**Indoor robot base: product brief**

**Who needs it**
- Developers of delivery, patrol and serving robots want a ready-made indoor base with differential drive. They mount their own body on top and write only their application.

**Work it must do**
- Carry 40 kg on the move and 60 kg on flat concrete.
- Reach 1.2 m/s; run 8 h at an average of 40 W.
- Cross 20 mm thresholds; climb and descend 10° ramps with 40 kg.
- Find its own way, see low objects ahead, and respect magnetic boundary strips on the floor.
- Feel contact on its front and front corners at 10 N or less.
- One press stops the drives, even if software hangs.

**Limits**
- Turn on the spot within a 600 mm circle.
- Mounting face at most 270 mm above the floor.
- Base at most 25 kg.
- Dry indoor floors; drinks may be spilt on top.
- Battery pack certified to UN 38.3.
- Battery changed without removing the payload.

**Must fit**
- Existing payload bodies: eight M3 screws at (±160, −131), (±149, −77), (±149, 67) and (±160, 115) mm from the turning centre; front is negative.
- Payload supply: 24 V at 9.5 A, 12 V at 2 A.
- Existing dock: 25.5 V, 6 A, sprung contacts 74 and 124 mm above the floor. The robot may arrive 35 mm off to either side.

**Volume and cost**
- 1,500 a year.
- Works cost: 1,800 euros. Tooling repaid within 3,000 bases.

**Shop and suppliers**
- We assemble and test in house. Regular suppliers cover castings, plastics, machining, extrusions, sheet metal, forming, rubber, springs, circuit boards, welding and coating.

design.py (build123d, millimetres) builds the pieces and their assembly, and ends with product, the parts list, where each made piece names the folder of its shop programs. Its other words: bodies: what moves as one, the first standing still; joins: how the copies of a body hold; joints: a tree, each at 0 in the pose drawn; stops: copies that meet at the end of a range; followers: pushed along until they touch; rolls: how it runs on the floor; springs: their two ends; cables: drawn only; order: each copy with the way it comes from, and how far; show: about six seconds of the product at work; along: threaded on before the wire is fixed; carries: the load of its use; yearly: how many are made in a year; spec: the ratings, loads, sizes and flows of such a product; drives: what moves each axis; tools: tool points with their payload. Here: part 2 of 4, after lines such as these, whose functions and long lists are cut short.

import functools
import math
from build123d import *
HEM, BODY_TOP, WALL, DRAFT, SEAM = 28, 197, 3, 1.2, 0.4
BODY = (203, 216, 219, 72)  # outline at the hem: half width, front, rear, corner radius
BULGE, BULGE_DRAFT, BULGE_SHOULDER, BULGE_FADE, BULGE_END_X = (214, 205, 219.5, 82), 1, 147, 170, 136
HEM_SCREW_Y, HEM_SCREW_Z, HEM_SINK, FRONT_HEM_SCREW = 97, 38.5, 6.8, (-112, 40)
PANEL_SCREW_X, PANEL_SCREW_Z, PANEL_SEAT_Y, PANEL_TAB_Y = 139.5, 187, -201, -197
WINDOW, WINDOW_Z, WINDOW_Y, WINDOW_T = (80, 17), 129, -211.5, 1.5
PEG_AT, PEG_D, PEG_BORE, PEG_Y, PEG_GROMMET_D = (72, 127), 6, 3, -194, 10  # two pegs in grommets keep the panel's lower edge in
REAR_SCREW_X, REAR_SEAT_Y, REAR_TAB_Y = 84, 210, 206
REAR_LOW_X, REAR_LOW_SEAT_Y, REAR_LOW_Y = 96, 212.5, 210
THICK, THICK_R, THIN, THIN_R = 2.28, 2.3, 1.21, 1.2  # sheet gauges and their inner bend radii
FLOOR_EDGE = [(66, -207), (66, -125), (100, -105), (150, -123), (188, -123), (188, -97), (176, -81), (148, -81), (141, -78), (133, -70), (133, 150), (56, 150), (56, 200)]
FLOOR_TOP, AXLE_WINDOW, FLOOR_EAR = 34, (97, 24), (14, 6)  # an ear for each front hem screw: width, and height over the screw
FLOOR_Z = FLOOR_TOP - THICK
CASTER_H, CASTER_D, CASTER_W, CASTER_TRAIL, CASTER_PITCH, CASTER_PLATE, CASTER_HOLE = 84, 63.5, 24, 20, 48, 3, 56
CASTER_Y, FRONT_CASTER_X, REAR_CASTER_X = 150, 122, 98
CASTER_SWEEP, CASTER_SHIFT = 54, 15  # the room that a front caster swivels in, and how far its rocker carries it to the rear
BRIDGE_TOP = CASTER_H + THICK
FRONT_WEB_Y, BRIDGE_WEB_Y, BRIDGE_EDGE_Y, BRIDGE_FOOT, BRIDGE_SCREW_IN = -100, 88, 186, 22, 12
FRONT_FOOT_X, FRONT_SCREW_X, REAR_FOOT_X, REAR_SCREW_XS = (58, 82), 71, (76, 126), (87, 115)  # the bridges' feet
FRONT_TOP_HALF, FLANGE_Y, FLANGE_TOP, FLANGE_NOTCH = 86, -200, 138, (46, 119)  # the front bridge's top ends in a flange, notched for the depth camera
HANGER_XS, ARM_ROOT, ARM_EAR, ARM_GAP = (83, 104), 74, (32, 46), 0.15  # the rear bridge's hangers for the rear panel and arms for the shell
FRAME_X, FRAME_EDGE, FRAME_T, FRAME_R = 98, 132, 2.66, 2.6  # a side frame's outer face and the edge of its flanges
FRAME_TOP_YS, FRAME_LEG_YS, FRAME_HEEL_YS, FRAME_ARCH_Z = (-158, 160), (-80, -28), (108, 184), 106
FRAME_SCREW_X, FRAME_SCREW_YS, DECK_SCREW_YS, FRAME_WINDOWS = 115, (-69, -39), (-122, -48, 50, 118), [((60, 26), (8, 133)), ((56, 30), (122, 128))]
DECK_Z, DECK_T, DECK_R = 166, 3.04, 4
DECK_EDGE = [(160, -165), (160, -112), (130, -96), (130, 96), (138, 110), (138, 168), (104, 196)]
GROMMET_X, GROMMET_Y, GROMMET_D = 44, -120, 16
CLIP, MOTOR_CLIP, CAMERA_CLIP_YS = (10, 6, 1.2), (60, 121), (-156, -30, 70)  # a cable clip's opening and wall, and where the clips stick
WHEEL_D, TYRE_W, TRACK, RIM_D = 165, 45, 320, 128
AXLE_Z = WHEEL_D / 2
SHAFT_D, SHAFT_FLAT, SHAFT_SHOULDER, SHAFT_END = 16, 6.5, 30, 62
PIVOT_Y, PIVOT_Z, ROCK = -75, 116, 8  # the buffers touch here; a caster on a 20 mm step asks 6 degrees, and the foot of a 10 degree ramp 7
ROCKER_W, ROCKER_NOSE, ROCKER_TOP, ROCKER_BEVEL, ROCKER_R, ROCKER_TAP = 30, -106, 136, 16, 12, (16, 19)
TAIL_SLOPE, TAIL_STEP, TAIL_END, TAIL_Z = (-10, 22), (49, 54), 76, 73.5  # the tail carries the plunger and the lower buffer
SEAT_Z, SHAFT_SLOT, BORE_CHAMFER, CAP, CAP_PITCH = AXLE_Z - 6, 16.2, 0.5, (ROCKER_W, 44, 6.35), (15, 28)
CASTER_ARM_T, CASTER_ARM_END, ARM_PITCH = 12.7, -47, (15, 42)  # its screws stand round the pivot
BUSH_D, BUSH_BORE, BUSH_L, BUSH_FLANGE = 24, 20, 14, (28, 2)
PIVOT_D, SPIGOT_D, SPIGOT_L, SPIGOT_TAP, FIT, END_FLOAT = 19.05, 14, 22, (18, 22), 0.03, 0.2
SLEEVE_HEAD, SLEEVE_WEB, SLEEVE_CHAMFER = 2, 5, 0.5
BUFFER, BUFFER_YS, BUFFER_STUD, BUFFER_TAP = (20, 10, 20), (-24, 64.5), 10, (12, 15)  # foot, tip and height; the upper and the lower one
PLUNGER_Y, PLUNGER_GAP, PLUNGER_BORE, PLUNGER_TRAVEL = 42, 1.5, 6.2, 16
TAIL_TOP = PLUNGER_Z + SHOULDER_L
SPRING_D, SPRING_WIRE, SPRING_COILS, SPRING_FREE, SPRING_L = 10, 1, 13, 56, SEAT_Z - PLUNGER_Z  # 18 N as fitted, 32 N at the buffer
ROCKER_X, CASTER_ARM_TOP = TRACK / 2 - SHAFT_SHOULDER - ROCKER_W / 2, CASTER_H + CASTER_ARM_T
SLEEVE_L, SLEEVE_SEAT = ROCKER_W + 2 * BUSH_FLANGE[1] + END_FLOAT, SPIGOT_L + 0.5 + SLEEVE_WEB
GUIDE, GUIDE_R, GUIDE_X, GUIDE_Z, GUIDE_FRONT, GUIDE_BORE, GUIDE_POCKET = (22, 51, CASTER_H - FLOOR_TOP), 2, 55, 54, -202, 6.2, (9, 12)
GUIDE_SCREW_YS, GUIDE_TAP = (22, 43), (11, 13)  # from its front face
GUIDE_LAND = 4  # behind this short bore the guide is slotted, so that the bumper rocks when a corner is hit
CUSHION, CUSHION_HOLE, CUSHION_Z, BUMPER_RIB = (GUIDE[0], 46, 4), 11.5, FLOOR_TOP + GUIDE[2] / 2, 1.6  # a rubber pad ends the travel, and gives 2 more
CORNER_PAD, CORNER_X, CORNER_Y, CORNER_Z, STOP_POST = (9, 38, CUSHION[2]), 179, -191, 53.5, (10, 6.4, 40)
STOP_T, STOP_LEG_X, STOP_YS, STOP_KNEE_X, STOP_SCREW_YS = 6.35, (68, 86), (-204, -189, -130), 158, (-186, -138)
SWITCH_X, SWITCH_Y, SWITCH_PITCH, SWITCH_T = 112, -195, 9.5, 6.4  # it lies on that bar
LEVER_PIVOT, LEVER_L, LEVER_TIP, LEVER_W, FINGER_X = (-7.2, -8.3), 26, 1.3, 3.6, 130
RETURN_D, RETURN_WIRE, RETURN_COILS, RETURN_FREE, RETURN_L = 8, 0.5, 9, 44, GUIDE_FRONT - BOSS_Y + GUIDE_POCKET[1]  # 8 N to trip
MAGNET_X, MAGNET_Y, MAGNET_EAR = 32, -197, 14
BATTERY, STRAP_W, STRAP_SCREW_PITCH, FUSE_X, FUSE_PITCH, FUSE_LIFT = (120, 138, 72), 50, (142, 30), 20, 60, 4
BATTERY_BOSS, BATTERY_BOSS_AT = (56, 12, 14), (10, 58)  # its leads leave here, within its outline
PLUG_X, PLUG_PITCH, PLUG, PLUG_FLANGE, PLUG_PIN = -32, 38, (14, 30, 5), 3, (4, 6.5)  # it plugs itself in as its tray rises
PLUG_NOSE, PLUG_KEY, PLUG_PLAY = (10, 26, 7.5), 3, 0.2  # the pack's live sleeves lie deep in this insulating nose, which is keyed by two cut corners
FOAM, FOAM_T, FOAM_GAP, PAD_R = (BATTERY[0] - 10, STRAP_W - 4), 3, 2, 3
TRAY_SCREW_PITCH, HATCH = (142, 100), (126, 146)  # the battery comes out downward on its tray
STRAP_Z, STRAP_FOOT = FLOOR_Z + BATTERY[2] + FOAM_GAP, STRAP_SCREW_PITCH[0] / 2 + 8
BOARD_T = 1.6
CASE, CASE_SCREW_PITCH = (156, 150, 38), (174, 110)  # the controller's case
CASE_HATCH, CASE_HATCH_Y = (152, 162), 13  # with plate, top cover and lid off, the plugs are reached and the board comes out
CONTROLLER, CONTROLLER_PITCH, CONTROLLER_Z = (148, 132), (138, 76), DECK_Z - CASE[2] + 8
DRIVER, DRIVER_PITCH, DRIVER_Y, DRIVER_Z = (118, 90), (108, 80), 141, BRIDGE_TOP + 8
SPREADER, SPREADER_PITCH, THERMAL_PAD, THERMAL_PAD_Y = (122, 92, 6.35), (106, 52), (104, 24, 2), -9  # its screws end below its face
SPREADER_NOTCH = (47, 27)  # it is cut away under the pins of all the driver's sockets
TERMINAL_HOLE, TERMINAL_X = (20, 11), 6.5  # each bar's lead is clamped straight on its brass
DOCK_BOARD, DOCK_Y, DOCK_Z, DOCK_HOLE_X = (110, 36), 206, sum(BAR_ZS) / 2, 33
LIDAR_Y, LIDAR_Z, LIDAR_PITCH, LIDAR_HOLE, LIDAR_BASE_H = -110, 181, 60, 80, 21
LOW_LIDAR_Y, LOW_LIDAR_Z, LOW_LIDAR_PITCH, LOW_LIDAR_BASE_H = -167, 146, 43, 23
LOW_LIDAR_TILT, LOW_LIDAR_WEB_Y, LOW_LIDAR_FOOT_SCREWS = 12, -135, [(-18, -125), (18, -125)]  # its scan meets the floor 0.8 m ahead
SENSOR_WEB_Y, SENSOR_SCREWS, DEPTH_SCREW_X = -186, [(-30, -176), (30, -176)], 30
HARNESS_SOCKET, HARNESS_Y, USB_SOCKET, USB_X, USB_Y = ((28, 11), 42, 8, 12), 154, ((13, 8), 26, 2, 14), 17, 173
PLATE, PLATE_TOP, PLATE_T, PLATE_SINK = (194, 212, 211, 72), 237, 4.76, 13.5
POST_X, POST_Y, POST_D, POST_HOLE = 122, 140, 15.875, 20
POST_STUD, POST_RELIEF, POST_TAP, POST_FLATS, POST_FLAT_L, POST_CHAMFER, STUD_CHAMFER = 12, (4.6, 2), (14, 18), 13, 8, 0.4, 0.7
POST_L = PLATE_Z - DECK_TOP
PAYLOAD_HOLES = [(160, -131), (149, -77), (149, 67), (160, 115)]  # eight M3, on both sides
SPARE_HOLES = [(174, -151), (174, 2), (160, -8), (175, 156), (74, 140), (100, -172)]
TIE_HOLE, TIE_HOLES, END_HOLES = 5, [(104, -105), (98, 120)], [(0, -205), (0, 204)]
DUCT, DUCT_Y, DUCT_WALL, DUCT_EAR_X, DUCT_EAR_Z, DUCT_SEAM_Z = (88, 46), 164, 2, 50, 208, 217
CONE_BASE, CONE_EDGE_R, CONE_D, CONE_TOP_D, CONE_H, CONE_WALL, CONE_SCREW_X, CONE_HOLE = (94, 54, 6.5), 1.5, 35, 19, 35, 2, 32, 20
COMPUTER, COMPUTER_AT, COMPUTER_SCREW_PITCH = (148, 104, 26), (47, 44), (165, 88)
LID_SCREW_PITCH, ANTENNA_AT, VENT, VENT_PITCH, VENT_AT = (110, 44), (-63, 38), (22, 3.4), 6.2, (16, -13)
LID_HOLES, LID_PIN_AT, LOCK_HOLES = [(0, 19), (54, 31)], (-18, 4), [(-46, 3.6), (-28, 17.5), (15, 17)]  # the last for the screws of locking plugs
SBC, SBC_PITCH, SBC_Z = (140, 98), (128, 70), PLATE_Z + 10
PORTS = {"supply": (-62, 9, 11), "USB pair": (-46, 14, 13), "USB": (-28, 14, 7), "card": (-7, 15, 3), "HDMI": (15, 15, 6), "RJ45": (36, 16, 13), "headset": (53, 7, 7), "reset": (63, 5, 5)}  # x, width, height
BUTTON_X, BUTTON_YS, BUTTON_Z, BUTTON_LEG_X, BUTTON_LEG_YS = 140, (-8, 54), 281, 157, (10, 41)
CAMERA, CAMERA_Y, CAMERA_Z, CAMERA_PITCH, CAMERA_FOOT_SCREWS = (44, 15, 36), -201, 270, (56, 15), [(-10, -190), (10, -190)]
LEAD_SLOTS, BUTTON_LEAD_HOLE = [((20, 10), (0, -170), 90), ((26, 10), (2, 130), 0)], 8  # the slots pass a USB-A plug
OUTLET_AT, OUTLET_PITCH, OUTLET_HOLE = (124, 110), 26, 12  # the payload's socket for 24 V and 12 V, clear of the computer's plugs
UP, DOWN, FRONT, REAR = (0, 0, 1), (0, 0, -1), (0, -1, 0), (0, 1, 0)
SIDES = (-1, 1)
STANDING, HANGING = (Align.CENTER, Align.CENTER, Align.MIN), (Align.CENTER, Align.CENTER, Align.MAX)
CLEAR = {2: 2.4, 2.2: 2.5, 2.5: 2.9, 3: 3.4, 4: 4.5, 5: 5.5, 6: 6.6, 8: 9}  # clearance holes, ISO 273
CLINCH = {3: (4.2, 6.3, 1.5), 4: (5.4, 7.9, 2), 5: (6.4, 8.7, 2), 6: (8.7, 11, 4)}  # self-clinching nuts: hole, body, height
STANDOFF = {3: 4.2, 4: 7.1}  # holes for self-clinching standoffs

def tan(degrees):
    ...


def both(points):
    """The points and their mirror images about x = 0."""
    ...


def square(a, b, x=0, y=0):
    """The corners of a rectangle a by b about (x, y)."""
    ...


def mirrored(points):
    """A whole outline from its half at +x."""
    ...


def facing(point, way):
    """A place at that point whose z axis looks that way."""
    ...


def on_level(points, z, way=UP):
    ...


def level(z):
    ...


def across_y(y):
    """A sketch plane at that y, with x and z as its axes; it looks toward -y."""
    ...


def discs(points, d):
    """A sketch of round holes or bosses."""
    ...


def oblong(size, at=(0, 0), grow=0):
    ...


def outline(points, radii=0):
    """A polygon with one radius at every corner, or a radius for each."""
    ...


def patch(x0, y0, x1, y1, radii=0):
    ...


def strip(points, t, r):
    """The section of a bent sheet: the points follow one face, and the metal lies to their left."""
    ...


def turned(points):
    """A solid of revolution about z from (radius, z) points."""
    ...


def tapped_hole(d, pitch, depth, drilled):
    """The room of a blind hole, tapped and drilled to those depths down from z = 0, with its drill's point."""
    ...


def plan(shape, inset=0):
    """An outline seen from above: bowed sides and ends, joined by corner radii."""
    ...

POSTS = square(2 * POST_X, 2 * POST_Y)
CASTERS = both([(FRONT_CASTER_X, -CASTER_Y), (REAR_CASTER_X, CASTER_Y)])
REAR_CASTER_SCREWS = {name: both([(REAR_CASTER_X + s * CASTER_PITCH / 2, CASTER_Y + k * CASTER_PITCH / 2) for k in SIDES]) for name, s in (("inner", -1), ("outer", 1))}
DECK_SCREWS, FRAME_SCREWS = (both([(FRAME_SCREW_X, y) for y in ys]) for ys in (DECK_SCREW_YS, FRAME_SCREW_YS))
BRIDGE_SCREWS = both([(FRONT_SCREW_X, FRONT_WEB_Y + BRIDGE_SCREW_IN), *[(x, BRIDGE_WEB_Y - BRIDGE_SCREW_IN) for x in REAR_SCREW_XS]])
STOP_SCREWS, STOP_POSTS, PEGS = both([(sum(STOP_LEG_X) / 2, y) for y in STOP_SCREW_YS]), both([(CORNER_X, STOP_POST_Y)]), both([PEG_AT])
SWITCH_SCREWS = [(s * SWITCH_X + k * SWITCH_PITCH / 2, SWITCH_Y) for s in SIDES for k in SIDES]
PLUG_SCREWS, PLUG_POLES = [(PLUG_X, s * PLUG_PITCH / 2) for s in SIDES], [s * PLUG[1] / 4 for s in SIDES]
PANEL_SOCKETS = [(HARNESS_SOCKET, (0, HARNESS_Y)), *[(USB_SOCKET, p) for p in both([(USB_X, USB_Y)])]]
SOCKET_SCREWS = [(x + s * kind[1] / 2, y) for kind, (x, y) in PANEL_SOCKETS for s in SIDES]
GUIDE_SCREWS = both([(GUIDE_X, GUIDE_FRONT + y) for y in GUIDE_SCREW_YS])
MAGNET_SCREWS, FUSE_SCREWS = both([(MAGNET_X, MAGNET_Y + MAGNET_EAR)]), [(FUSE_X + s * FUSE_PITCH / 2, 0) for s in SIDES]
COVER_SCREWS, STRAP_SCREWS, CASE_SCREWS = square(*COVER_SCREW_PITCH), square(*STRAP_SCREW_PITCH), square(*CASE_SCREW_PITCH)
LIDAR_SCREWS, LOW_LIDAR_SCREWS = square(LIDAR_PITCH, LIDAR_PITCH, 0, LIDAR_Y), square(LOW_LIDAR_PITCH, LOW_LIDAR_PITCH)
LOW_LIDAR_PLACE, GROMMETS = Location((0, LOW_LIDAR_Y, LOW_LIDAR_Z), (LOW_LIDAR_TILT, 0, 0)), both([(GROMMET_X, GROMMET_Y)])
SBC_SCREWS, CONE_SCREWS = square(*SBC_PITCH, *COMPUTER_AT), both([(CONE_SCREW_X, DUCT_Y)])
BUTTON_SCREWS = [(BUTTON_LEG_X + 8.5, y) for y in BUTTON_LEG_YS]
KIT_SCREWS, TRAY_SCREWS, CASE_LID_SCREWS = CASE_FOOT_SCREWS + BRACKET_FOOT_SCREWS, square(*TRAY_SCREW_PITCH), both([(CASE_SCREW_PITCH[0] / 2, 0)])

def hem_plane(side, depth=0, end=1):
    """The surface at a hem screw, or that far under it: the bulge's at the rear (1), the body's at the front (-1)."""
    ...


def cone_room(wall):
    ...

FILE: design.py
def make_cable_cone():
    bosses = both([(CONE_SCREW_X, 0)])
    with BuildPart() as part:
        add(cone_room(0))
        add(cone_room(CONE_WALL), mode=Mode.SUBTRACT)
        extrude(discs(bosses, 8), amount=CONE_BASE[2] - 1, taper=-1)  # for M3 heat-set inserts
        extrude(discs(bosses, 4), amount=5, mode=Mode.SUBTRACT)
    return part.part


# ================================================================ frame
def floor_ears():
    """An ear for each front hem screw, bent up at the end of an arm that passes between tyre and caster."""
    ear, (width, over) = hem_plane(1, WALL + ARM_GAP, -1), FLOOR_EAR
    across = Plane((ear.origin.X, ear.origin.Y, 0), x_dir=ear.z_dir, z_dir=-ear.x_dir)
    with BuildPart() as part:
        extrude(across * strip([(-width, FLOOR_Z), (0, FLOOR_Z), (0, ear.origin.Z + over)], THICK, THICK_R), amount=width / 2, both=True)
        extrude(ear * discs([(0, 0)], 3), amount=-THICK, mode=Mode.SUBTRACT)
        mirror(about=Plane.YZ)
    return part.part


def make_floor_plate():
    x, y = AXLE_WINDOW
    with BuildPart() as part:
        with BuildSketch(level(FLOOR_Z)) as sketch:
            add(outline(mirrored(FLOOR_EDGE)))
            add([discs(both([(FRONT_CASTER_X, CASTER_SHIFT - CASTER_Y)]), 2 * CASTER_SWEEP), discs(CASTERS[2:], 2 * CASTER_HOLE)], mode=Mode.SUBTRACT)
            add([patch(s * x, -y, s * TRACK, y) for s in SIDES], mode=Mode.SUBTRACT)  # the clamp caps and the motors' shafts come out here
            Rectangle(*HATCH, mode=Mode.SUBTRACT)
            Rectangle(2 * STRAP_FOOT + 4, STRAP_W + 4, mode=Mode.SUBTRACT)
            fillet(sketch.vertices(), 3)
            for places, d in ((BRIDGE_SCREWS + FRAME_SCREWS, CLEAR[5]), (GUIDE_SCREWS, CLEAR[4]), (TRAY_SCREWS, CLINCH[4][0]), (MAGNET_SCREWS, CLEAR[3]), (both([(MAGNET_X, MAGNET_Y)]), 10.4)):
                add(discs(places, d), mode=Mode.SUBTRACT)
        extrude(amount=THICK)
        add(floor_ears())
    return part.part


def bridge(end, half, web, foot, top):
    """A raised seat at the front (-1) or the rear (1): two feet, a web whose inner face lies at that y, and a top that runs through those points."""
    points = [(web - end * BRIDGE_FOOT, FLOOR_TOP), (web + end * THICK, FLOOR_TOP), (web + end * THICK, CASTER_H), *top]
    with BuildPart() as part:
        extrude(Plane.YZ * strip(points[::end], THICK, THICK_R), amount=half, both=True)
        for x0, x1 in ((-half, -foot[1]), (-foot[0], foot[0]), (foot[1], half)):
            extrude(across_y(0) * patch(x0, FLOOR_Z, x1, FLOOR_TOP + 7), amount=BRIDGE_EDGE_Y, both=True, mode=Mode.SUBTRACT)
        extrude(level(FLOOR_TOP) * discs(BRIDGE_SCREWS, CLINCH[5][0]), amount=THICK, mode=Mode.SUBTRACT)
    return part.part


def make_front_bridge():
    """Its top ties the bumper's guides and stops, its flange backs the front panel, and the ends of its web bear on the side frames."""
    half, (notch, low), foot = FRONT_TOP_HALF, FLANGE_NOTCH, FRONT_FOOT_X[1]
    side = [(foot, FLOOR_Z), (foot, FLOOR_TOP + 7), (FRAME_X, FLOOR_TOP + 20), (FRAME_X, CASTER_H - 8), (half, CASTER_H - 8), (half, FLANGE_TOP), (notch, FLANGE_TOP), (notch, low)]
    with BuildPart() as part:
        add(bridge(-1, FRAME_X, FRONT_WEB_Y, FRONT_FOOT_X, [(FLANGE_Y, CASTER_H), (FLANGE_Y, FLANGE_TOP)]))
        extrude(across_y(0) * outline(mirrored(side), [0, 0, 0, 0, 0, 6, 4, 4, 4, 4, 6, 0, 0, 0, 0, 0]), amount=BODY[1], mode=Mode.INTERSECT)
        extrude(across_y(FLANGE_Y) * discs(PEGS, PEG_GROMMET_D), amount=-THICK, mode=Mode.SUBTRACT)
        for places, d in ((SENSOR_SCREWS + LOW_LIDAR_FOOT_SCREWS, CLINCH[4][0]), (GROMMETS, GROMMET_D), (GUIDE_SCREWS, CLEAR[4]), (STOP_SCREWS, CLEAR[6])):
            extrude(level(CASTER_H) * discs(places, d), amount=THICK, mode=Mode.SUBTRACT)
    return part.part


def hem_arms():
    """The rear bridge's web runs on to both sides of the shell, and ends in an ear for each hem screw."""
    ear, root, (low, high) = hem_plane(1, WALL + ARM_GAP), REAR_FOOT_X[1] + 4, ARM_EAR
    corner, end = ear.origin - ear.x_dir * ((ear.origin.Y - BRIDGE_WEB_Y) / ear.x_dir.Y), ear.origin + ear.x_dir * 7
    side = [(root, FLOOR_TOP + 7), (root + 10, FLOOR_TOP + 7), (corner.X - 14, low), (BULGE[0], low), (BULGE[0], high), (corner.X - 14, high), (root, ARM_ROOT)]
    with BuildPart() as part:
        extrude(strip([(root, BRIDGE_WEB_Y), (corner.X, corner.Y), (end.X, end.Y)], THICK, THICK_R), amount=CASTER_H)
        extrude(across_y(0) * outline(side), amount=-BRIDGE_EDGE_Y, mode=Mode.INTERSECT)
        extrude(ear * discs([(0, 0)], CLINCH[3][0]), amount=-THICK, mode=Mode.SUBTRACT)
        mirror(about=Plane.YZ)
    return part.part


def make_rear_bridge():
    hanger = strip([(BRIDGE_EDGE_Y - 2, CASTER_H), (REAR_LOW_Y - THICK, CASTER_H), (REAR_LOW_Y - THICK, HEM + 3)], THICK, THICK_R)
    with BuildPart() as part:
        add(bridge(1, REAR_CASTER_X + 36, BRIDGE_WEB_Y, REAR_FOOT_X, [(BRIDGE_EDGE_Y, CASTER_H)]))
        fillet(part.edges().filter_by(Axis.Z).group_by(Axis.Y)[-1], 8)
        add(hem_arms())
        for s in SIDES:  # hangers for the rear panel's lower screws
            extrude(Plane.YZ.offset(s * sum(HANGER_XS) / 2) * hanger, amount=(HANGER_XS[1] - HANGER_XS[0]) / 2, both=True)
        extrude(across_y(REAR_LOW_Y) * discs(both([(REAR_LOW_X, HEM_SCREW_Z)]), CLINCH[4][0]), amount=THICK, mode=Mode.SUBTRACT)
        for places, d in ((square(*SPREADER_PITCH, 0, DRIVER_Y), CLEAR[4]), (REAR_CASTER_SCREWS["inner"], CLINCH[6][0]), (REAR_CASTER_SCREWS["outer"], CLEAR[6])):
            extrude(level(CASTER_H) * discs(places, d), amount=THICK, mode=Mode.SUBTRACT)
    return part.part


def make_left_side_frame():
    """A channel under the deck and two posts: a leg on the floor plate, an arch over the motor's leads, and a heel on the rear bridge."""
    inner, (front, rear), leg, heel = FRAME_X - FRAME_T, FRAME_TOP_YS, FRAME_LEG_YS, FRAME_HEEL_YS
    side = [(front, DECK_Z), (front, DECK_Z - 20), (FRONT_WEB_Y, 106), (FRONT_WEB_Y, 56), (leg[0], 44), (leg[0], FLOOR_TOP), (leg[1], FLOOR_TOP), (leg[1], FRAME_ARCH_Z),
            (heel[0], FRAME_ARCH_Z), (heel[0], BRIDGE_TOP), (heel[1], BRIDGE_TOP), (heel[1], FRAME_ARCH_Z), (rear, DECK_Z - 20), (rear, DECK_Z)]
    with BuildPart() as part:
        for foot, y in ((FLOOR_TOP, front), (BRIDGE_TOP, heel[1])):
            extrude(across_y(0) * strip([(FRAME_EDGE, DECK_Z), (inner, DECK_Z), (inner, foot), (FRAME_EDGE, foot)], FRAME_T, FRAME_R), amount=-y)
        extrude(Plane.YZ * outline(side, [0, 6, 10, 3, 3, 0, 0, 12, 6, 0, 0, 6, 6, 0]), amount=FRAME_EDGE, mode=Mode.INTERSECT)
        fillet(part.edges().filter_by(Axis.Z).group_by(Axis.X)[-1], 4)
        with BuildSketch(Plane.YZ):
            add([oblong(size, at) for size, at in FRAME_WINDOWS])
            add(discs([(PIVOT_Y, PIVOT_Z)], SPIGOT_D))  # H7 for the pivot shaft
        extrude(amount=FRAME_X, mode=Mode.SUBTRACT)
        for z, places, d in ((DECK_Z - FRAME_T, DECK_SCREWS + POSTS, 6), (BRIDGE_TOP, REAR_CASTER_SCREWS["outer"], 6), (FLOOR_TOP, FRAME_SCREWS, 5)):
            extrude(level(z) * discs(places, CLINCH[d][0]), amount=FRAME_T, mode=Mode.SUBTRACT)
    return part.part


def make_right_side_frame():
    with BuildPart() as part:
        add(make_left_side_frame())
        mirror(about=Plane.YZ, mode=Mode.REPLACE)
    return part.part


def make_deck():
    with BuildPart() as part:
        with BuildSketch(level(DECK_Z)):
            add(outline(mirrored(DECK_EDGE), 6))
            add(patch(-29.5, -200, 29.5, LOW_LIDAR_Y + 26, [0, 0, 10, 10]), mode=Mode.SUBTRACT)  # round the low lidar
            with Locations((0, CASE_HATCH_Y)):
                RectangleRounded(*CASE_HATCH, 3, mode=Mode.SUBTRACT)
            for (body, *_), at in PANEL_SOCKETS:  # their flanges shut these, so the deck is a roof over the driver
                with Locations(at):
                    RectangleRounded(body[0] + 1, body[1] + 1, 1, mode=Mode.SUBTRACT)
            add([patch(s * 44, -124, s * 92, -82, 10) for s in SIDES], mode=Mode.SUBTRACT)  # windows for leads and hands
            for places, d in ((DECK_SCREWS + POSTS, CLEAR[6]), (CASE_SCREWS + CASE_LID_SCREWS, CLEAR[4]), (COVER_SCREWS, STANDOFF[4]), (LIDAR_SCREWS, CLEAR[3]),
                              (SOCKET_SCREWS, CLINCH[3][0]), ([(0, LIDAR_Y)], 26)):
                add(discs(places, d), mode=Mode.SUBTRACT)
        extrude(amount=DECK_T)
        top = PANEL_SCREW_Z + 6
        for s in SIDES:  # tabs for the panels' upper screws
            extrude(Plane.YZ.offset(s * PANEL_SCREW_X) * strip([(PANEL_TAB_Y, top), (PANEL_TAB_Y, DECK_Z), (-160, DECK_Z)], DECK_T, DECK_R), amount=6.5, both=True)
            extrude(Plane.YZ.offset(s * REAR_SCREW_X) * strip([(190, DECK_Z), (REAR_TAB_Y, DECK_Z), (REAR_TAB_Y, top)], DECK_T, DECK_R), amount=8, both=True)
        extrude(across_y(PANEL_TAB_Y) * discs(both([(PANEL_SCREW_X, PANEL_SCREW_Z)]), CLINCH[3][0]), amount=-DECK_T, mode=Mode.SUBTRACT)
        extrude(across_y(REAR_TAB_Y) * discs(both([(REAR_SCREW_X, PANEL_SCREW_Z)]), CLINCH[3][0]), amount=DECK_T, mode=Mode.SUBTRACT)
    return part.part


def make_post():
    r, neck, edge = POST_D / 2, POST_RELIEF[0] / 2, POST_CHAMFER
    stud = [(0, -POST_STUD), (3 - STUD_CHAMFER, -POST_STUD), (3, STUD_CHAMFER - POST_STUD), (3, -POST_RELIEF[1]), (neck, -POST_RELIEF[1]), (neck, 0)]
    with BuildPart() as part:
        add(turned([*stud, (r - edge, 0), (r, edge), (r, POST_L - edge), (r - edge, POST_L), (0, POST_L)]))
        for s in SIDES:  # flats for a 13 mm spanner
            extrude(patch(-r, s * POST_FLATS / 2, r, s * POST_D), amount=POST_FLAT_L, mode=Mode.SUBTRACT)
        with Locations((0, 0, POST_L)):
            add(tapped_hole(6, 1, *POST_TAP), mode=Mode.SUBTRACT)
    return part.part


def make_payload_plate():
    with BuildPart() as part:
        with BuildSketch():
            add(plan(PLATE))
            add([Pos(at) * Rot(0, 0, turn) * oblong(size) for size, at, turn in LEAD_SLOTS], mode=Mode.SUBTRACT)
            for places, d in ((both(PAYLOAD_HOLES) + KIT_SCREWS, 3), (both(SPARE_HOLES) + END_HOLES + CONE_SCREWS, CLEAR[3]), (both(TIE_HOLES), TIE_HOLE), (SBC_SCREWS, STANDOFF[3]),
                              ([(0, DUCT_Y)], CONE_HOLE), ([OUTLET_AT], OUTLET_HOLE), ([(BUTTON_X, y) for y in BUTTON_YS], BUTTON_LEAD_HOLE)):
                add(discs(places, d), mode=Mode.SUBTRACT)
        extrude(amount=PLATE_T)
        with Locations(*on_level(POSTS, PLATE_T)):
            CounterSinkHole(CLEAR[6] / 2, PLATE_SINK / 2, PLATE_T, 90)
    return part.part


# ================================================================ suspension
def rocker_profile():
    """A rocker seen from the side: its nose lies on the caster arm, its middle on the motor's shaft, and its tail reaches over the floor plate."""
    under = [(ROCKER_NOSE, CASTER_ARM_TOP), (CASTER_ARM_END + 10, CASTER_ARM_TOP), (-CAP[1] / 2 - 1, SEAT_Z), (TAIL_STEP[0], SEAT_Z), (TAIL_STEP[1], TAIL_Z), (TAIL_END, TAIL_Z)]
    top = [(TAIL_END, TAIL_TOP), (TAIL_SLOPE[1], TAIL_TOP), (TAIL_SLOPE[0], ROCKER_TOP), (ROCKER_NOSE + ROCKER_BEVEL, ROCKER_TOP), (ROCKER_NOSE, ROCKER_TOP - ROCKER_BEVEL)]
    return outline(under + top, [1, ROCKER_R, 2, ROCKER_R, 2, 1, 6, ROCKER_R, 6, 6, 6])


def make_rocker():
    """About its middle plane; it fits either side. The motor's shaft goes in from below."""
    with BuildPart() as part:
        extrude(Plane.YZ * rocker_profile(), amount=ROCKER_W / 2, both=True)
        extrude(Plane.YZ * discs([(PIVOT_Y, PIVOT_Z)], BUSH_D), amount=ROCKER_W, both=True, mode=Mode.SUBTRACT)  # H7 for the bushes
        chamfer(part.edges().filter_by(GeomType.CIRCLE).filter_by(lambda e: e.is_closed), BORE_CHAMFER)
        extrude(Plane.YZ * discs([(0, AXLE_Z)], SHAFT_D), amount=ROCKER_W, both=True, mode=Mode.SUBTRACT)  # H7 for the motor's shaft
        extrude(Plane.YZ * patch(-SHAFT_SLOT / 2, SEAT_Z, SHAFT_SLOT / 2, AXLE_Z), amount=ROCKER_W, both=True, mode=Mode.SUBTRACT)
        extrude(level(SEAT_Z) * discs([(0, PLUNGER_Y)], PLUNGER_BORE), amount=TAIL_TOP - SEAT_Z, mode=Mode.SUBTRACT)
        with Locations(*on_level(square(*CAP_PITCH), SEAT_Z, DOWN), *on_level(square(*ARM_PITCH, 0, PIVOT_Y), CASTER_ARM_TOP, DOWN)):
            add(tapped_hole(6, 1, *ROCKER_TAP), mode=Mode.SUBTRACT)
        with Locations(*buffer_places(0)):
            add(tapped_hole(6, 1, *BUFFER_TAP), mode=Mode.SUBTRACT)
    return part.part


def buffer_places(x):
    """One buffer stands on the rocker, under the side frame's flange, and one hangs from the tail, over the floor plate."""
    return [facing((x, BUFFER_YS[0], ROCKER_TOP), UP), facing((x, BUFFER_YS[1], TAIL_Z), DOWN)]


def make_rocker_spring():
    return tube(SPRING_D, SPRING_D - 2 * SPRING_WIRE, SPRING_L)


def caster_arm_screws():
    return square(*ARM_PITCH, ROCKER_X - FRONT_CASTER_X, PIVOT_Y + CASTER_Y)

def make_caster_arm():
    """The left one, about its caster's axis; turned over, it is the right one."""
    pad, end = CASTER_PITCH / 2 + 8, CASTER_ARM_END + CASTER_Y
    inner, outer = (ROCKER_X - FRONT_CASTER_X + s * ROCKER_W / 2 for s in SIDES)
    with BuildPart() as part:
        with BuildSketch():
            add(outline([(-pad, -pad), (pad, -pad), (pad, pad), (outer, 2 * pad - outer), (outer, end), (inner, end), (inner, 2 * pad + inner), (-pad, pad)], [7, 7, 7, 10, 3, 3, 6, 6]))
            add([discs(square(CASTER_PITCH, CASTER_PITCH), 6), discs(caster_arm_screws(), CLEAR[6])], mode=Mode.SUBTRACT)
        extrude(amount=CASTER_ARM_T)
    return part.part


def make_clamp_cap():
    """It bridges the flat of the hollow motor shaft. Tighten its four screws crosswise to 4 N m, and no more."""
    with BuildPart() as part:
        with BuildSketch():
            RectangleRounded(CAP[0], CAP[1], 3)
            add(discs(square(*CAP_PITCH), CLEAR[6]), mode=Mode.SUBTRACT)
        extrude(amount=CAP[2])
    return part.part


def make_pivot_shaft():
    """It lies along z. Its shoulders space the side frames, and its spigots pass through them."""
    shoulder, end, r = FRAME_X - FRAME_T, FRAME_X + SPIGOT_L, (SPIGOT_D - FIT) / 2
    with BuildPart() as part:
        add(turned([(0, 0), (PIVOT_D / 2, 0), (PIVOT_D / 2, shoulder), (r, shoulder), (r, end - 1), (r - 1, end), (0, end)]))
        with Locations((0, 0, end)):
            add(tapped_hole(8, 1.25, *SPIGOT_TAP), mode=Mode.SUBTRACT)
        mirror(about=Plane.XY)
    return part.part


def make_pivot_sleeve():
    """The rocker's journal. It stands on the side frame at z = 0 and clamps it to the shaft; its head keeps the rocker on."""
    r, bore, head, top, edge = (BUSH_BORE - FIT) / 2, SPIGOT_D / 2, BUSH_FLANGE[0] / 2, SLEEVE_L + SLEEVE_HEAD, SLEEVE_CHAMFER
    outside = [(r - edge, 0), (r, edge), (r, SLEEVE_L), (head, SLEEVE_L), (head, top)]
    inside = [(bore, top), (bore, SLEEVE_SEAT), (CLEAR[8] / 2, SLEEVE_SEAT), (CLEAR[8] / 2, SLEEVE_SEAT - SLEEVE_WEB), (bore, SLEEVE_SEAT - SLEEVE_WEB), (bore, edge), (bore + edge, 0)]
    return turned(outside + inside)


def tube(outer, inner, length):
    with BuildPart() as part:
        Cylinder(outer / 2, length, align=STANDING)
        Cylinder(inner / 2, length, align=STANDING, mode=Mode.SUBTRACT)
    return part.part


def make_bumper_spring():
    return tube(RETURN_D, RETURN_D - 2 * RETURN_WIRE, RETURN_L)


def make_bumper_guide():
    """It stands on z = 0 with its front face on y = 0."""
    axis = [(0, GUIDE_Z - FLOOR_TOP)]
    with BuildPart() as part:
        extrude(patch(-GUIDE[0] / 2, 0, GUIDE[0] / 2, GUIDE[1], GUIDE_R), amount=GUIDE[2])
        extrude(across_y(0) * discs(axis, GUIDE_BORE), amount=-GUIDE[1], mode=Mode.SUBTRACT)
        extrude(across_y(0) * discs(axis, GUIDE_POCKET[0]), amount=-GUIDE_POCKET[1], mode=Mode.SUBTRACT)
        extrude(Plane.YZ * oblong((GUIDE[1], GUIDE_BORE), (GUIDE_POCKET[1] + GUIDE_LAND + GUIDE[1] / 2, axis[0][1])), amount=GUIDE[0], both=True, mode=Mode.SUBTRACT)
        with Locations(*[facing((0, y, z), way) for y in GUIDE_SCREW_YS for z, way in ((0, DOWN), (GUIDE[2], UP))]):
            add(tapped_hole(4, 0.7, *GUIDE_TAP), mode=Mode.SUBTRACT)
    return part.part


def make_bumper_pad():
    with BuildPart() as part:
        with BuildSketch():
            RectangleRounded(CUSHION[0], CUSHION[1], PAD_R)
            add(discs([(0, GUIDE_Z - CUSHION_Z)], CUSHION_HOLE), mode=Mode.SUBTRACT)
        extrude(amount=CUSHION[2])
    return part.part


def make_corner_pad():
    with BuildPart() as part:
        with BuildSketch():
            RectangleRounded(CORNER_PAD[0], CORNER_PAD[1], PAD_R)
        extrude(amount=CORNER_PAD[2])
    return part.part


def make_bumper_stop():
    """The left one: a leg under the front bridge, and an arm that passes ahead of the caster's plate. Turned over, it is the right one."""
    (inner, outer), (front, back, heel), (x, y), eye = STOP_LEG_X, STOP_YS, STOP_POSTS[1], STOP_POST[0] / 2 + 2
    points = [(inner, front), (STOP_KNEE_X, front), (x + eye, y - eye / 2), (x + eye, y + eye), (x - eye / 2, y + eye), (STOP_KNEE_X, back), (outer, back), (outer, heel), (inner, heel)]
    with BuildPart() as part:
        with BuildSketch():
            add(outline(points, [3, 20, 6, 6, 6, 6, 5, 3, 3]))
            add([discs(STOP_SCREWS + STOP_POSTS, 6), discs(SWITCH_SCREWS, 2)], mode=Mode.SUBTRACT)
        extrude(amount=STOP_T)
    return part.part


# ================================================================ brackets, cases and boards
def make_battery_tray():
    half = BATTERY[1] / 2 + 1.5 + THIN
    with BuildPart() as part:
        extrude(Plane.YZ * strip([(-half, 22), (-half, 0), (half, 0), (half, 22)], THIN, THIN_R), amount=BATTERY[0] / 2, both=True)
        extrude(patch(-STRAP_FOOT, -TRAY_SCREW_PITCH[1] / 2 - 10, STRAP_FOOT, TRAY_SCREW_PITCH[1] / 2 + 10, 3), amount=THIN)
        extrude(discs(STRAP_SCREWS + TRAY_SCREWS, CLEAR[4]), amount=THIN, mode=Mode.SUBTRACT)
    return part.part


def make_battery_strap():
    wall, foot, top = BATTERY[0] / 2 + 0.5, STRAP_FOOT, STRAP_Z - FLOOR_Z
    with BuildPart() as part:
        extrude(across_y(0) * strip([(-foot, 0), (-wall, 0), (-wall, top), (wall, top), (wall, 0), (foot, 0)], THIN, THIN_R), amount=STRAP_W / 2, both=True)
        extrude(discs(STRAP_SCREWS, CLINCH[4][0]), amount=THIN, mode=Mode.SUBTRACT)
        extrude(level(top) * discs(FUSE_SCREWS + PLUG_SCREWS, STANDOFF[3]), amount=THIN, mode=Mode.SUBTRACT)
    return part.part


def make_battery_pad():
    with BuildPart() as part:
        with BuildSketch():
            RectangleRounded(*FOAM, PAD_R)
        extrude(amount=FOAM_T)
    return part.part


def make_controller_case():  # it hangs under the deck
    wall, flange, end = CASE[0] / 2, CASE_SCREW_PITCH[0] / 2 + 7, CASE[1] / 2
    with BuildPart() as part:
        points = [(-flange, CASE[2] - THIN), (-wall, CASE[2] - THIN), (-wall, 0), (wall, 0), (wall, CASE[2] - THIN), (flange, CASE[2] - THIN)]
        extrude(across_y(0) * strip(points, THIN, THIN_R), amount=end - 4, both=True)
        extrude(Plane.YZ * strip([(-end, 8), (-end, 0), (end, 0), (end, 8)], THIN, THIN_R), amount=wall - 5, both=True)
        extrude(level(CASE[2]) * discs(CASE_SCREWS + CASE_LID_SCREWS, CLINCH[4][0]), amount=-THIN, mode=Mode.SUBTRACT)
        extrude(discs(square(*CONTROLLER_PITCH), STANDOFF[3]), amount=THIN, mode=Mode.SUBTRACT)
        extrude(discs(PLUG_SCREWS, CLINCH[3][0]), amount=THIN, mode=Mode.SUBTRACT)
        with BuildSketch(Plane.YZ):  # vents in both walls
            with Locations((0, CASE[2] / 2)), GridLocations(12, 0, 9, 1):
                SlotOverall(18, 4, rotation=90)
        extrude(amount=wall + 1, both=True, mode=Mode.SUBTRACT)
    return part.part


def make_controller_lid():
    with BuildPart() as part:
        with BuildSketch() as sketch:
            with Locations((0, CASE_HATCH_Y)):
                Rectangle(CASE_HATCH[0] + 8, CASE_HATCH[1] + 6)
            Rectangle(CASE_SCREW_PITCH[0] + 14, 20)
            fillet(sketch.vertices(), 3)
            add(discs(CASE_LID_SCREWS, CLEAR[4]), mode=Mode.SUBTRACT)
        extrude(amount=THIN)
    return part.part


def board(size, holes):
    with BuildPart() as part:
        with BuildSketch():
            RectangleRounded(size[0], size[1], 3)
            add(discs(holes, 3.2), mode=Mode.SUBTRACT)
        extrude(amount=BOARD_T)
    return part.part


def make_controller_board():
    return board(CONTROLLER, square(*CONTROLLER_PITCH))


def make_driver_board():
    return board(DRIVER, square(*DRIVER_PITCH))


def make_dock_board():
    return board(DOCK_BOARD, both([(DOCK_HOLE_X, 0)]))


def make_heat_spreader():
    with BuildPart() as part:
        with BuildSketch():
            RectangleRounded(SPREADER[0], SPREADER[1], 4)
            add([patch(-SPREADER_NOTCH[0], s * SPREADER_NOTCH[1], SPREADER_NOTCH[0], s * SPREADER[1], 3) for s in SIDES], mode=Mode.SUBTRACT)
            add([discs(square(*DRIVER_PITCH), STANDOFF[3]), discs(square(*SPREADER_PITCH), 4)], mode=Mode.SUBTRACT)
        extrude(amount=SPREADER[2])
    return part.part


def make_thermal_pad():
    with BuildPart() as part:
        with BuildSketch():
            RectangleRounded(THERMAL_PAD[0], THERMAL_PAD[1], PAD_R)
        extrude(amount=THERMAL_PAD[2])
    return part.part


def make_sensor_bracket():  # it carries the depth camera on its web
    web = SENSOR_WEB_Y + THIN
    with BuildPart() as part:
        extrude(Plane.YZ * strip([(SENSOR_WEB_Y, WINDOW_Z + 7), (SENSOR_WEB_Y, BRIDGE_TOP), (SENSOR_WEB_Y + 18, BRIDGE_TOP)], THIN, THIN_R), amount=40, both=True)
        extrude(level(BRIDGE_TOP) * discs(SENSOR_SCREWS, CLEAR[4]), amount=THIN, mode=Mode.SUBTRACT)
        extrude(across_y(web) * discs(both([(DEPTH_SCREW_X, WINDOW_Z - 2)]), CLEAR[3]), amount=THIN, mode=Mode.SUBTRACT)
        extrude(across_y(web) * oblong((16, 9), (0, WINDOW_Z - 4)), amount=THIN, mode=Mode.SUBTRACT)
    return part.part


def make_low_lidar_bracket():  # a foot, a web and a shelf that leans forward
    under = (LOW_LIDAR_PLACE * Pos(0, 0, -THIN)).position
    shelf = [(y, under.Z + (y - under.Y) * tan(LOW_LIDAR_TILT)) for y in (under.Y - 27, LOW_LIDAR_WEB_Y)]
    with BuildPart() as part:
        extrude(Plane.YZ * strip([*shelf, (LOW_LIDAR_WEB_Y, BRIDGE_TOP), (LOW_LIDAR_WEB_Y + 17, BRIDGE_TOP)], THIN, THIN_R), amount=27, both=True)
        extrude(level(BRIDGE_TOP) * discs(LOW_LIDAR_FOOT_SCREWS, CLEAR[4]), amount=THIN, mode=Mode.SUBTRACT)
        extrude(LOW_LIDAR_PLACE * discs(LOW_LIDAR_SCREWS, CLEAR[2.5]), amount=-THIN, mode=Mode.SUBTRACT)
    return part.part


def make_computer_case():
    (wall, end, height), flange, board_top = (COMPUTER[0] / 2, COMPUTER[1] / 2, COMPUTER[2]), COMPUTER_SCREW_PITCH[0] / 2 + 5, SBC_Z + BOARD_T - PLATE_TOP
    with BuildPart() as part:
        points = [(-flange, 0), (THIN - wall, 0), (THIN - wall, height - THIN), (wall - THIN, height - THIN), (wall - THIN, 0), (flange, 0)]
        extrude(across_y(0) * strip(points, THIN, THIN_R), amount=end - 3, both=True)
        extrude(Plane.YZ * strip([(end, 0.5), (end, height), (-end, height), (-end, 0.5)], THIN, THIN_R), amount=wall - 3, both=True)
        extrude(discs(square(*COMPUTER_SCREW_PITCH), CLEAR[3]), amount=THIN, mode=Mode.SUBTRACT)
        with BuildSketch(level(height)):
            RectangleRounded(90, 76, 4)
            add([discs(square(*LID_SCREW_PITCH), CLINCH[3][0]), discs([ANTENNA_AT], 6.5)])
        extrude(amount=-THIN, mode=Mode.SUBTRACT)
        extrude(across_y(0) * patch(9 - wall, board_top + 1, wall - 7, board_top + 13, 1.5), amount=end + 1, mode=Mode.SUBTRACT)  # the long front window
        with BuildSketch(across_y(0)):
            add([patch(x - w / 2 - 0.3, board_top - 0.3, x + w / 2 + 0.3, board_top + h + 0.3, 0.6) for x, w, h in PORTS.values()])
            add(discs(LOCK_HOLES, 2))
        extrude(amount=-end - 1, mode=Mode.SUBTRACT)
    return part.part


def make_computer_lid():
    x, y = COMPUTER[0] / 2 - 1, COMPUTER[1] / 2 - 1
    with BuildPart() as part:
        with BuildSketch():
            add(outline([(-x, -y), (x, -y), (x, y), (ANTENNA_AT[0] + 9, y), (ANTENNA_AT[0] + 9, ANTENNA_AT[1] - 10), (-x, ANTENNA_AT[1] - 10)], 1.5))
            add([discs(square(*LID_SCREW_PITCH) + LID_HOLES, CLEAR[3]), discs([LID_PIN_AT], STANDOFF[3])], mode=Mode.SUBTRACT)
            with Locations(VENT_AT), GridLocations(VENT_PITCH, VENT[0] + 7, 9, 2):
                SlotOverall(*VENT, rotation=90, mode=Mode.SUBTRACT)
        extrude(amount=THIN)
    return part.part


def make_button_bracket():  # a shelf on two legs outboard of the buttons
    top, leg, start = BUTTON_Z - PLATE_TOP - THICK, BUTTON_LEG_X - THICK, BUTTON_X + 10
    with BuildPart() as part:
        with BuildSketch(level(top)):
            add(patch(BUTTON_X - 10.5, BUTTON_YS[0] - 11, BUTTON_X + 10.5, BUTTON_YS[-1] + 11, 9))
            add(discs([(BUTTON_X, y) for y in BUTTON_YS], 16.2), mode=Mode.SUBTRACT)
        extrude(amount=THICK)
        for y in BUTTON_LEG_YS:
            extrude(across_y(y) * strip([(start, top), (leg, top), (leg, 0), (BUTTON_LEG_X + 14, 0)], THICK, THICK_R), amount=8, both=True)
        extrude(discs(BUTTON_SCREWS, CLEAR[3]), amount=THICK, mode=Mode.SUBTRACT)
    return part.part


def make_camera_bracket():  # it stands behind the docking camera
    centre, (across, high) = CAMERA_Z - PLATE_TOP, CAMERA_PITCH
    with BuildPart() as part:
        extrude(Plane.YZ * strip([(CAMERA_Y, centre), (CAMERA_Y, 0), (CAMERA_Y + 17, 0)], THICK, THICK_R), amount=15, both=True)
        with BuildSketch(across_y(CAMERA_Y)):
            add(patch(-across / 2 - 4, centre - high / 2 - 4, across / 2 + 4, centre + high / 2 + 4, 4))
            add([patch(s * 23, centre - 3, s * 40, centre + 3, 2) for s in SIDES], mode=Mode.SUBTRACT)
        extrude(amount=-THICK)
        extrude(across_y(CAMERA_Y) * discs(square(across, high, 0, centre), 2), amount=-THICK, mode=Mode.SUBTRACT)
        extrude(across_y(CAMERA_Y) * oblong(LEAD_SLOTS[0][0], (0, centre)), amount=-THICK, mode=Mode.SUBTRACT)
        extrude(discs(CAMERA_FOOT_SCREWS, CLEAR[3]), amount=THICK, mode=Mode.SUBTRACT)
    return part.part


# ================================================================ bought units
# The hub motor lies along z with its outer face up
def make_motor_shaft():
    r = SHAFT_D / 2 - 0.01
    with BuildPart() as part:
        add(turned([(5, -SHAFT_END), (r - 0.7, -SHAFT_END), (r, 0.7 - SHAFT_END), (r, -SHAFT_SHOULDER), (11, -SHAFT_SHOULDER), (11, -24), (8.5, -24), (8.5, 21), (0, 21), (0, -5), (5, -5)]))
        extrude(level(-SHAFT_END) * patch(-r, -r - 1, r, -SHAFT_FLAT), amount=SHAFT_END - SHAFT_SHOULDER, mode=Mode.SUBTRACT)
    return part.part


def make_motor_stator():
    with BuildPart() as part:
        add(turned([(8.5, -8), (14, -8), (14, -2), (32, -2), (32, -12), (38, -12), (38, 12), (32, 12), (32, 2), (14, 2), (14, 8), (8.5, 8)]))
        with PolarLocations(45.5, 27):
            Box(16, 4.5, 24)
        with PolarLocations(53, 27):
            Box(2, 10, 24)
    return part.part


def make_motor_winding():
    with BuildPart() as part:
        add(turned([(39.5, -16), (51, -16), (51, -12), (39.5, -12)]))
        mirror(about=Plane.XY)
        with Locations(Rot(0, 0, 180 / 27)), PolarLocations(45.2, 27):
            Box(10, 4.4, 24)
    return part.part


def make_motor_magnets():
    with BuildPart() as part:
        add(turned([(58, -12), (61, -12), (61, 12), (58, 12)]))
        with PolarLocations(56.8, 30):
            Box(3.4, 10, 24)
    return part.part


def make_motor_encoder():
    return turned([(8.5, -10), (24, -10), (24, -8), (8.5, -8)])


def make_motor_hall_board():
    """An arc on the ends of the stator's teeth, with three Hall sensors in every third slot's mouth."""
    slots = [(3 * k + 0.5) * 360 / 27 for k in range(3)]
    with BuildPart() as part:
        revolve(Plane.XZ * patch(51.5, -13, 54.5, -12), Axis.Z, slots[0] + slots[-1])
        with Locations(*[Rot(0, 0, angle) * Pos(53, 0, -12) for angle in slots]):
            Box(1.6, 2, 4, align=STANDING)
    return part.part


def make_motor_bearing():
    return turned([(8.55, -5), (17.5, -5), (17.5, 5), (8.55, 5)])


def make_motor_rim():
    rim, half = RIM_D / 2, TYRE_W / 2
    outside = [(12, -26), (24, -26), (56, -half), (rim + 2, -half), (rim + 2, 3 - half), (rim, 3 - half), (rim, half - 3), (rim + 2, half - 3), (rim + 2, half), (56, half), (24, 26), (0, 26)]
    inside = [(0, 22), (17.5, 22), (17.5, 12), (22, 12), (22, 22), (56, 19), (61, 17), (61, -17), (56, -19), (22, -22), (22, -12), (17.5, -12), (17.5, -24.5), (12, -24.5)]
    return turned(outside + inside)


def make_tyre():
    r, rim, half = WHEEL_D / 2, RIM_D / 2, TYRE_W / 2
    bead = [(rim, half - 3), (rim + 2, half - 3), (rim + 2, half), (r, half)]
    with BuildPart() as part:
        revolve(Plane.XZ * outline([*[(a, -z) for a, z in bead], *bead[::-1]], [0, 0, 0, 9, 9, 0, 0, 0]), Axis.Z)
        for z in (-8, 0, 8):  # tread grooves
            add(turned([(r - 1.5, z - 1), (r + 1, z - 1), (r + 1, z + 1), (r - 1.5, z + 1)]), mode=Mode.SUBTRACT)
    return part.part


def make_bush():
    """Flange on z = 0, sleeve below it."""
    bore, outer, (flange, t) = BUSH_BORE / 2 + 0.01, BUSH_D / 2 + 0.02, BUSH_FLANGE
    return turned([(bore + 0.5, t), (flange / 2, t), (flange / 2, 0), (outer, 0), (outer, 0.5 - BUSH_L), (outer - 0.5, -BUSH_L), (bore, -BUSH_L), (bore, t - 0.5)])


def make_buffer():
    foot, tip, height = BUFFER
    return turned([(0, -BUFFER_STUD), (3, -BUFFER_STUD), (3, 0), (foot / 2, 0), (foot / 2, height / 4), (tip / 2, height), (0, height)])


# The caster stands on z = 0, and its wheel trails toward +y.
def make_caster_plate():
    with BuildPart() as part:
        extrude(level(CASTER_H) * patch(-32, -32, 32, 32, 7), amount=-CASTER_PLATE)
        add(turned([(0, 81), (22, 81), (22, 78), (20, 76), (5, 76), (5, 69.8), (9, 69.8), (9, 67), (0, 67)]))
        extrude(level(CASTER_H) * discs(square(CASTER_PITCH, CASTER_PITCH), CLEAR[6]), amount=-CASTER_PLATE, mode=Mode.SUBTRACT)
    return part.part


def make_caster_fork():
    axle, gap = (CASTER_TRAIL, CASTER_D / 2), CASTER_W / 2 + 1
    cheek = outline([(-14, 71), (axle[0] - 7, axle[1] - 8), (axle[0] + 9, axle[1] - 8), (14, 71)], [0, 6, 6, 0])
    with BuildPart() as part:
        add(turned([(5.1, 70), (22, 70), (22, 74), (20, 75.95), (5.1, 75.95)]))
        for s in SIDES:
            extrude(Plane.YZ.offset(s * gap) * cheek, amount=s * 2.5)
            extrude(Plane.YZ.offset(s * gap) * discs([axle], 11), amount=s * 5.5)
        extrude(Plane.YZ * discs([axle], 8), amount=gap, both=True)
    return part.part


def make_caster_wheel():
    r, half = CASTER_D / 2, CASTER_W / 2
    side = [(4.05, half + 0.9), (8, half + 0.9), (8, half - 2), (21, half - 2), (21, half), (r, half)]
    with BuildPart() as part:
        revolve(Plane.XZ * outline([*[(a, -z) for a, z in side], *side[::-1]], [0] * 5 + [6, 6] + [0] * 5), Axis.Z)
    return part.part


def make_battery():
    with BuildPart() as part:
        Box(*BATTERY, align=STANDING)
        fillet(part.edges(), 3)
        with Locations((*BATTERY_BOSS_AT, BATTERY[2])):
            Box(*BATTERY_BOSS, align=STANDING)
    return part.part


def drawer_half(height):
    """A half of the battery's connector on its flange at z = 0, with its long side along y."""
    with BuildPart() as part:
        extrude(patch(-PLUG[0] / 2, -PLUG_PITCH / 2 - 4, PLUG[0] / 2, PLUG_PITCH / 2 + 4, 3), amount=PLUG_FLANGE)
        extrude(patch(-PLUG[0] / 2, -PLUG[1] / 2, PLUG[0] / 2, PLUG[1] / 2, 3), amount=height)
        extrude(discs([(0, s * PLUG_PITCH / 2) for s in SIDES], CLEAR[3]), amount=PLUG_FLANGE, mode=Mode.SUBTRACT)
    return part.part


def plug_nose(grow=0):
    (x, y), key = (side / 2 + grow for side in PLUG_NOSE[:2]), PLUG_KEY
    return outline([(-x, -y), (x, -y), (x, y - key), (x - key, y), (key - x, y), (-x, y - key)], 1)


def make_battery_plug():
    with BuildPart() as part:
        add(drawer_half(PLUG[2]))
        extrude(level(PLUG[2]) * plug_nose(), amount=PLUG_NOSE[2])
        chamfer(part.edges().group_by(Axis.Z)[-1], 0.8)
        with Locations(*[(0, y, PLUG[2] + PLUG_NOSE[2]) for y in PLUG_POLES]):
            CounterSinkHole(PLUG_PIN[0] / 2 + 0.1, PLUG_PIN[0] / 2 + 0.6, PLUG_NOSE[2], 90)
    return part.part


def make_battery_socket():  # the male half, on the robot, which is dead without the pack; its pins stand in a shroud
    (d, length), height = PLUG_PIN, PLUG[2] + PLUG_NOSE[2]
    with BuildPart() as part:
        add(drawer_half(height))
        extrude(level(PLUG[2]) * Rot(0, 0, 180) * plug_nose(PLUG_PLAY), amount=height, mode=Mode.SUBTRACT)
        chamfer(part.faces().sort_by(Axis.Z)[-1].inner_wires()[0].edges(), 0.8)
        with Locations(*[(0, y, PLUG[2]) for y in PLUG_POLES]):
            add(turned([(0, 0), (d / 2, 0), (d / 2, length - 1), (d / 2 - 1, length), (0, length)]))
    return part.part


def panel_socket(body, pitch, above, below):
    """A keyed socket whose flange lies on z = 0."""
    with BuildPart() as part:
        extrude(oblong((pitch + 7, body[1] + 3)), amount=THIN)
        extrude(level(-below) * patch(-body[0] / 2, -body[1] / 2, body[0] / 2, body[1] / 2, 1), amount=below + above)
        extrude(level(above) * patch(2 - body[0] / 2, 2 - body[1] / 2, body[0] / 2 - 2, body[1] / 2 - 2, [1.5, 1.5, 0, 0]), amount=-7, mode=Mode.SUBTRACT)
        extrude(discs(both([(pitch / 2, 0)]), CLEAR[3]), amount=THIN, mode=Mode.SUBTRACT)
    return part.part


def make_harness_socket():
    return panel_socket(*HARNESS_SOCKET)


def make_usb_socket():
    return panel_socket(*USB_SOCKET)


def make_fuse_holder():
    with BuildPart() as part:
        extrude(oblong((FUSE_PITCH + 10, 14)), amount=3)
        extrude(patch(-22, -11, 22, 11, 3), amount=12)
        extrude(discs(both([(FUSE_PITCH / 2, 0)]), CLEAR[3]), amount=3, mode=Mode.SUBTRACT)
    return part.part


def make_lidar_base():
    with BuildPart() as part:
        extrude(patch(-38.5, -38.5, 38.5, 38.5, 10), amount=8)
        Cylinder(37, LIDAR_BASE_H, align=STANDING)
        extrude(level(8) * discs([(0, 0)], 20), amount=LIDAR_BASE_H, mode=Mode.SUBTRACT)
        extrude(discs(square(LIDAR_PITCH, LIDAR_PITCH), 3), amount=7, mode=Mode.SUBTRACT)
    return part.part


def lidar_head(d, height, hub):
    """A turning head with its emitter and receiver, on a hub that reaches down into its base."""
    with BuildPart() as part:
        Cylinder(d / 2, height, align=STANDING)
        fillet(part.edges().group_by(Axis.Z)[-1], 3)
        Cylinder(9.95, hub, align=HANGING)
        extrude(across_y(4 - d / 2) * discs(both([(d / 7, height / 2)]), 7), amount=5, mode=Mode.SUBTRACT)
    return part.part


def make_lidar_head():
    return lidar_head(70, 17.5, LIDAR_BASE_H - 7.5)


def make_low_lidar_base():
    with BuildPart() as part:
        extrude(patch(-27.8, -27.8, 27.8, 27.8, 8), amount=LOW_LIDAR_BASE_H)
        extrude(level(8) * discs([(0, 0)], 20), amount=LOW_LIDAR_BASE_H, mode=Mode.SUBTRACT)
        extrude(discs(square(LOW_LIDAR_PITCH, LOW_LIDAR_PITCH), 2.5), amount=6, mode=Mode.SUBTRACT)
    return part.part


def make_low_lidar_head():
    return lidar_head(43, 17.5, LOW_LIDAR_BASE_H - 7.5)


def make_depth_camera():
    """Its back lies on y = 0."""
    with BuildPart() as part:
        extrude(across_y(0) * oblong((78, 17)), amount=18)
        extrude(across_y(-17) * discs([(-20, 0), (0, 0), (20, 0)], 7), amount=1, mode=Mode.SUBTRACT)
        extrude(across_y(0) * discs(both([(DEPTH_SCREW_X, -2)]), 3), amount=6, mode=Mode.SUBTRACT)
    return part.part


def make_docking_camera():
    """Its back lies on y = 0."""
    (w, depth, h), ears = CAMERA, square(*CAMERA_PITCH)
    with BuildPart() as part:
        with BuildSketch(across_y(0)) as face:
            Rectangle(w, h)
            chamfer(face.vertices(), 4)
        extrude(amount=depth)
        extrude(across_y(-depth) * discs([(0, 0)], h), amount=3, taper=20)
        extrude(across_y(-depth - 3) * discs([(0, 0)], 17), amount=-1.5, mode=Mode.SUBTRACT)
        extrude(across_y(-depth) * discs([(0, 0)], 14), amount=4.5)
        fillet(part.edges().group_by(Axis.Y)[0], 2.5)
        with BuildSketch(across_y(-depth - 3)):  # the ring of lamps
            with PolarLocations(12.5, 12):
                Circle(1.5)
        extrude(amount=-0.5, mode=Mode.SUBTRACT)
        with BuildSketch(across_y(0)):
            add([oblong((CAMERA_PITCH[0] + 8, 8), (0, s * CAMERA_PITCH[1] / 2)) for s in SIDES])
            add(discs(ears, CLEAR[2]), mode=Mode.SUBTRACT)
        extrude(amount=2.5)
    return part.part


def make_switch_body():
    """About the middle between its two holes; its lever lies toward -y."""
    x, y = LEVER_PIVOT
    with BuildPart() as part:
        extrude(patch(-9.9, -7.3, 9.9, 2.9), amount=SWITCH_T / 2, both=True)
        extrude(level(LEVER_W / 2 + 0.05) * patch(x - 1.2, y - 1.2, x + 1.2, 0), amount=1.2)
        mirror(about=Plane.XY)
        extrude(discs([LEVER_PIVOT], 0.8), amount=LEVER_W / 2 + 0.5, both=True)
        extrude(discs(both([(SWITCH_PITCH / 2, 0)]), 2.35), amount=SWITCH_T / 2, both=True, mode=Mode.SUBTRACT)
    return part.part


def make_switch_lever():
    """Its pivot is the z axis, and it points along +x."""
    with BuildPart() as part:
        with BuildSketch():
            add(discs([(LEVER_L, 0)], 2 * LEVER_TIP))
            add(patch(0, 0.2, 2 * LEVER_L, 2 * LEVER_TIP), mode=Mode.SUBTRACT)
            add([patch(0, -0.2, LEVER_L, 0.2), discs([(0, 0)], 1.7)])
            add(discs([(0, 0)], 0.9), mode=Mode.SUBTRACT)
        extrude(amount=LEVER_W / 2, both=True)
    return part.part


def make_magnetic_sensor():
    with BuildPart() as part:
        extrude(patch(-7, -7, 7, MAGNET_EAR + 5, 4), amount=12)
        Cylinder(5, FLOOR_TOP - HEM - 1, align=HANGING)
        extrude(discs([(0, MAGNET_EAR)], 3), amount=8, mode=Mode.SUBTRACT)
    return part.part


def grommet(hole, sheet, collar):
    r = hole / 2
    return turned([(r - 2, -2), (r - 0.5, -2), (r + 0.8, -0.5), (r + 0.8, 0), (r, 0), (r, sheet), (r + 2.5, sheet), (r + 2.5, sheet + collar), (r - 2, sheet + collar)])


def make_grommet():
    return grommet(GROMMET_D, THICK, 2)


def make_panel_grommet():
    return grommet(PEG_GROMMET_D, THICK, 2)


def make_lead_grommet():
    return grommet(BUTTON_LEAD_HOLE, PLATE_T, 1)


def make_cone_grommet():  # its collar keeps what is spilt on the plate out of the duct
    return grommet(CONE_HOLE, PLATE_T, 6)


def make_cable_clip():
    """It sticks on z = 0, and the leads pass along x."""
    half, high, wall = CLIP[0] / 2, CLIP[1], CLIP[2]
    with BuildPart() as part:
        extrude(Plane.YZ * strip([(-half - 8, 0), (-half, 0), (-half, high), (half, high), (half, 0), (half + 8, 0)], wall, 0.5), amount=5, both=True)
    return part.part


def make_ring_terminal():
    with BuildPart() as part:
        extrude(oblong((TERMINAL_X + 6.5, 8), (TERMINAL_X / 2 - 0.75, 0)), amount=0.8)
        extrude(discs([(TERMINAL_X, 0)], 4), amount=9)
        extrude(level(0.8) * discs([(TERMINAL_X, 0)], 2.6), amount=9, mode=Mode.SUBTRACT)
        extrude(discs([(0, 0)], 4.3), amount=0.8, mode=Mode.SUBTRACT)
    return part.part


def make_computer_board():
    with BuildPart() as part:
        add(board(SBC, square(*SBC_PITCH)))
        with Locations((VENT_AT[0], VENT_AT[1], BOARD_T)):  # the processor's heat sink
            Box(44, 40, 4, align=STANDING)
            with GridLocations(6, 0, 8, 1):
                Box(1.5, 40, 14, align=STANDING)
    return part.part
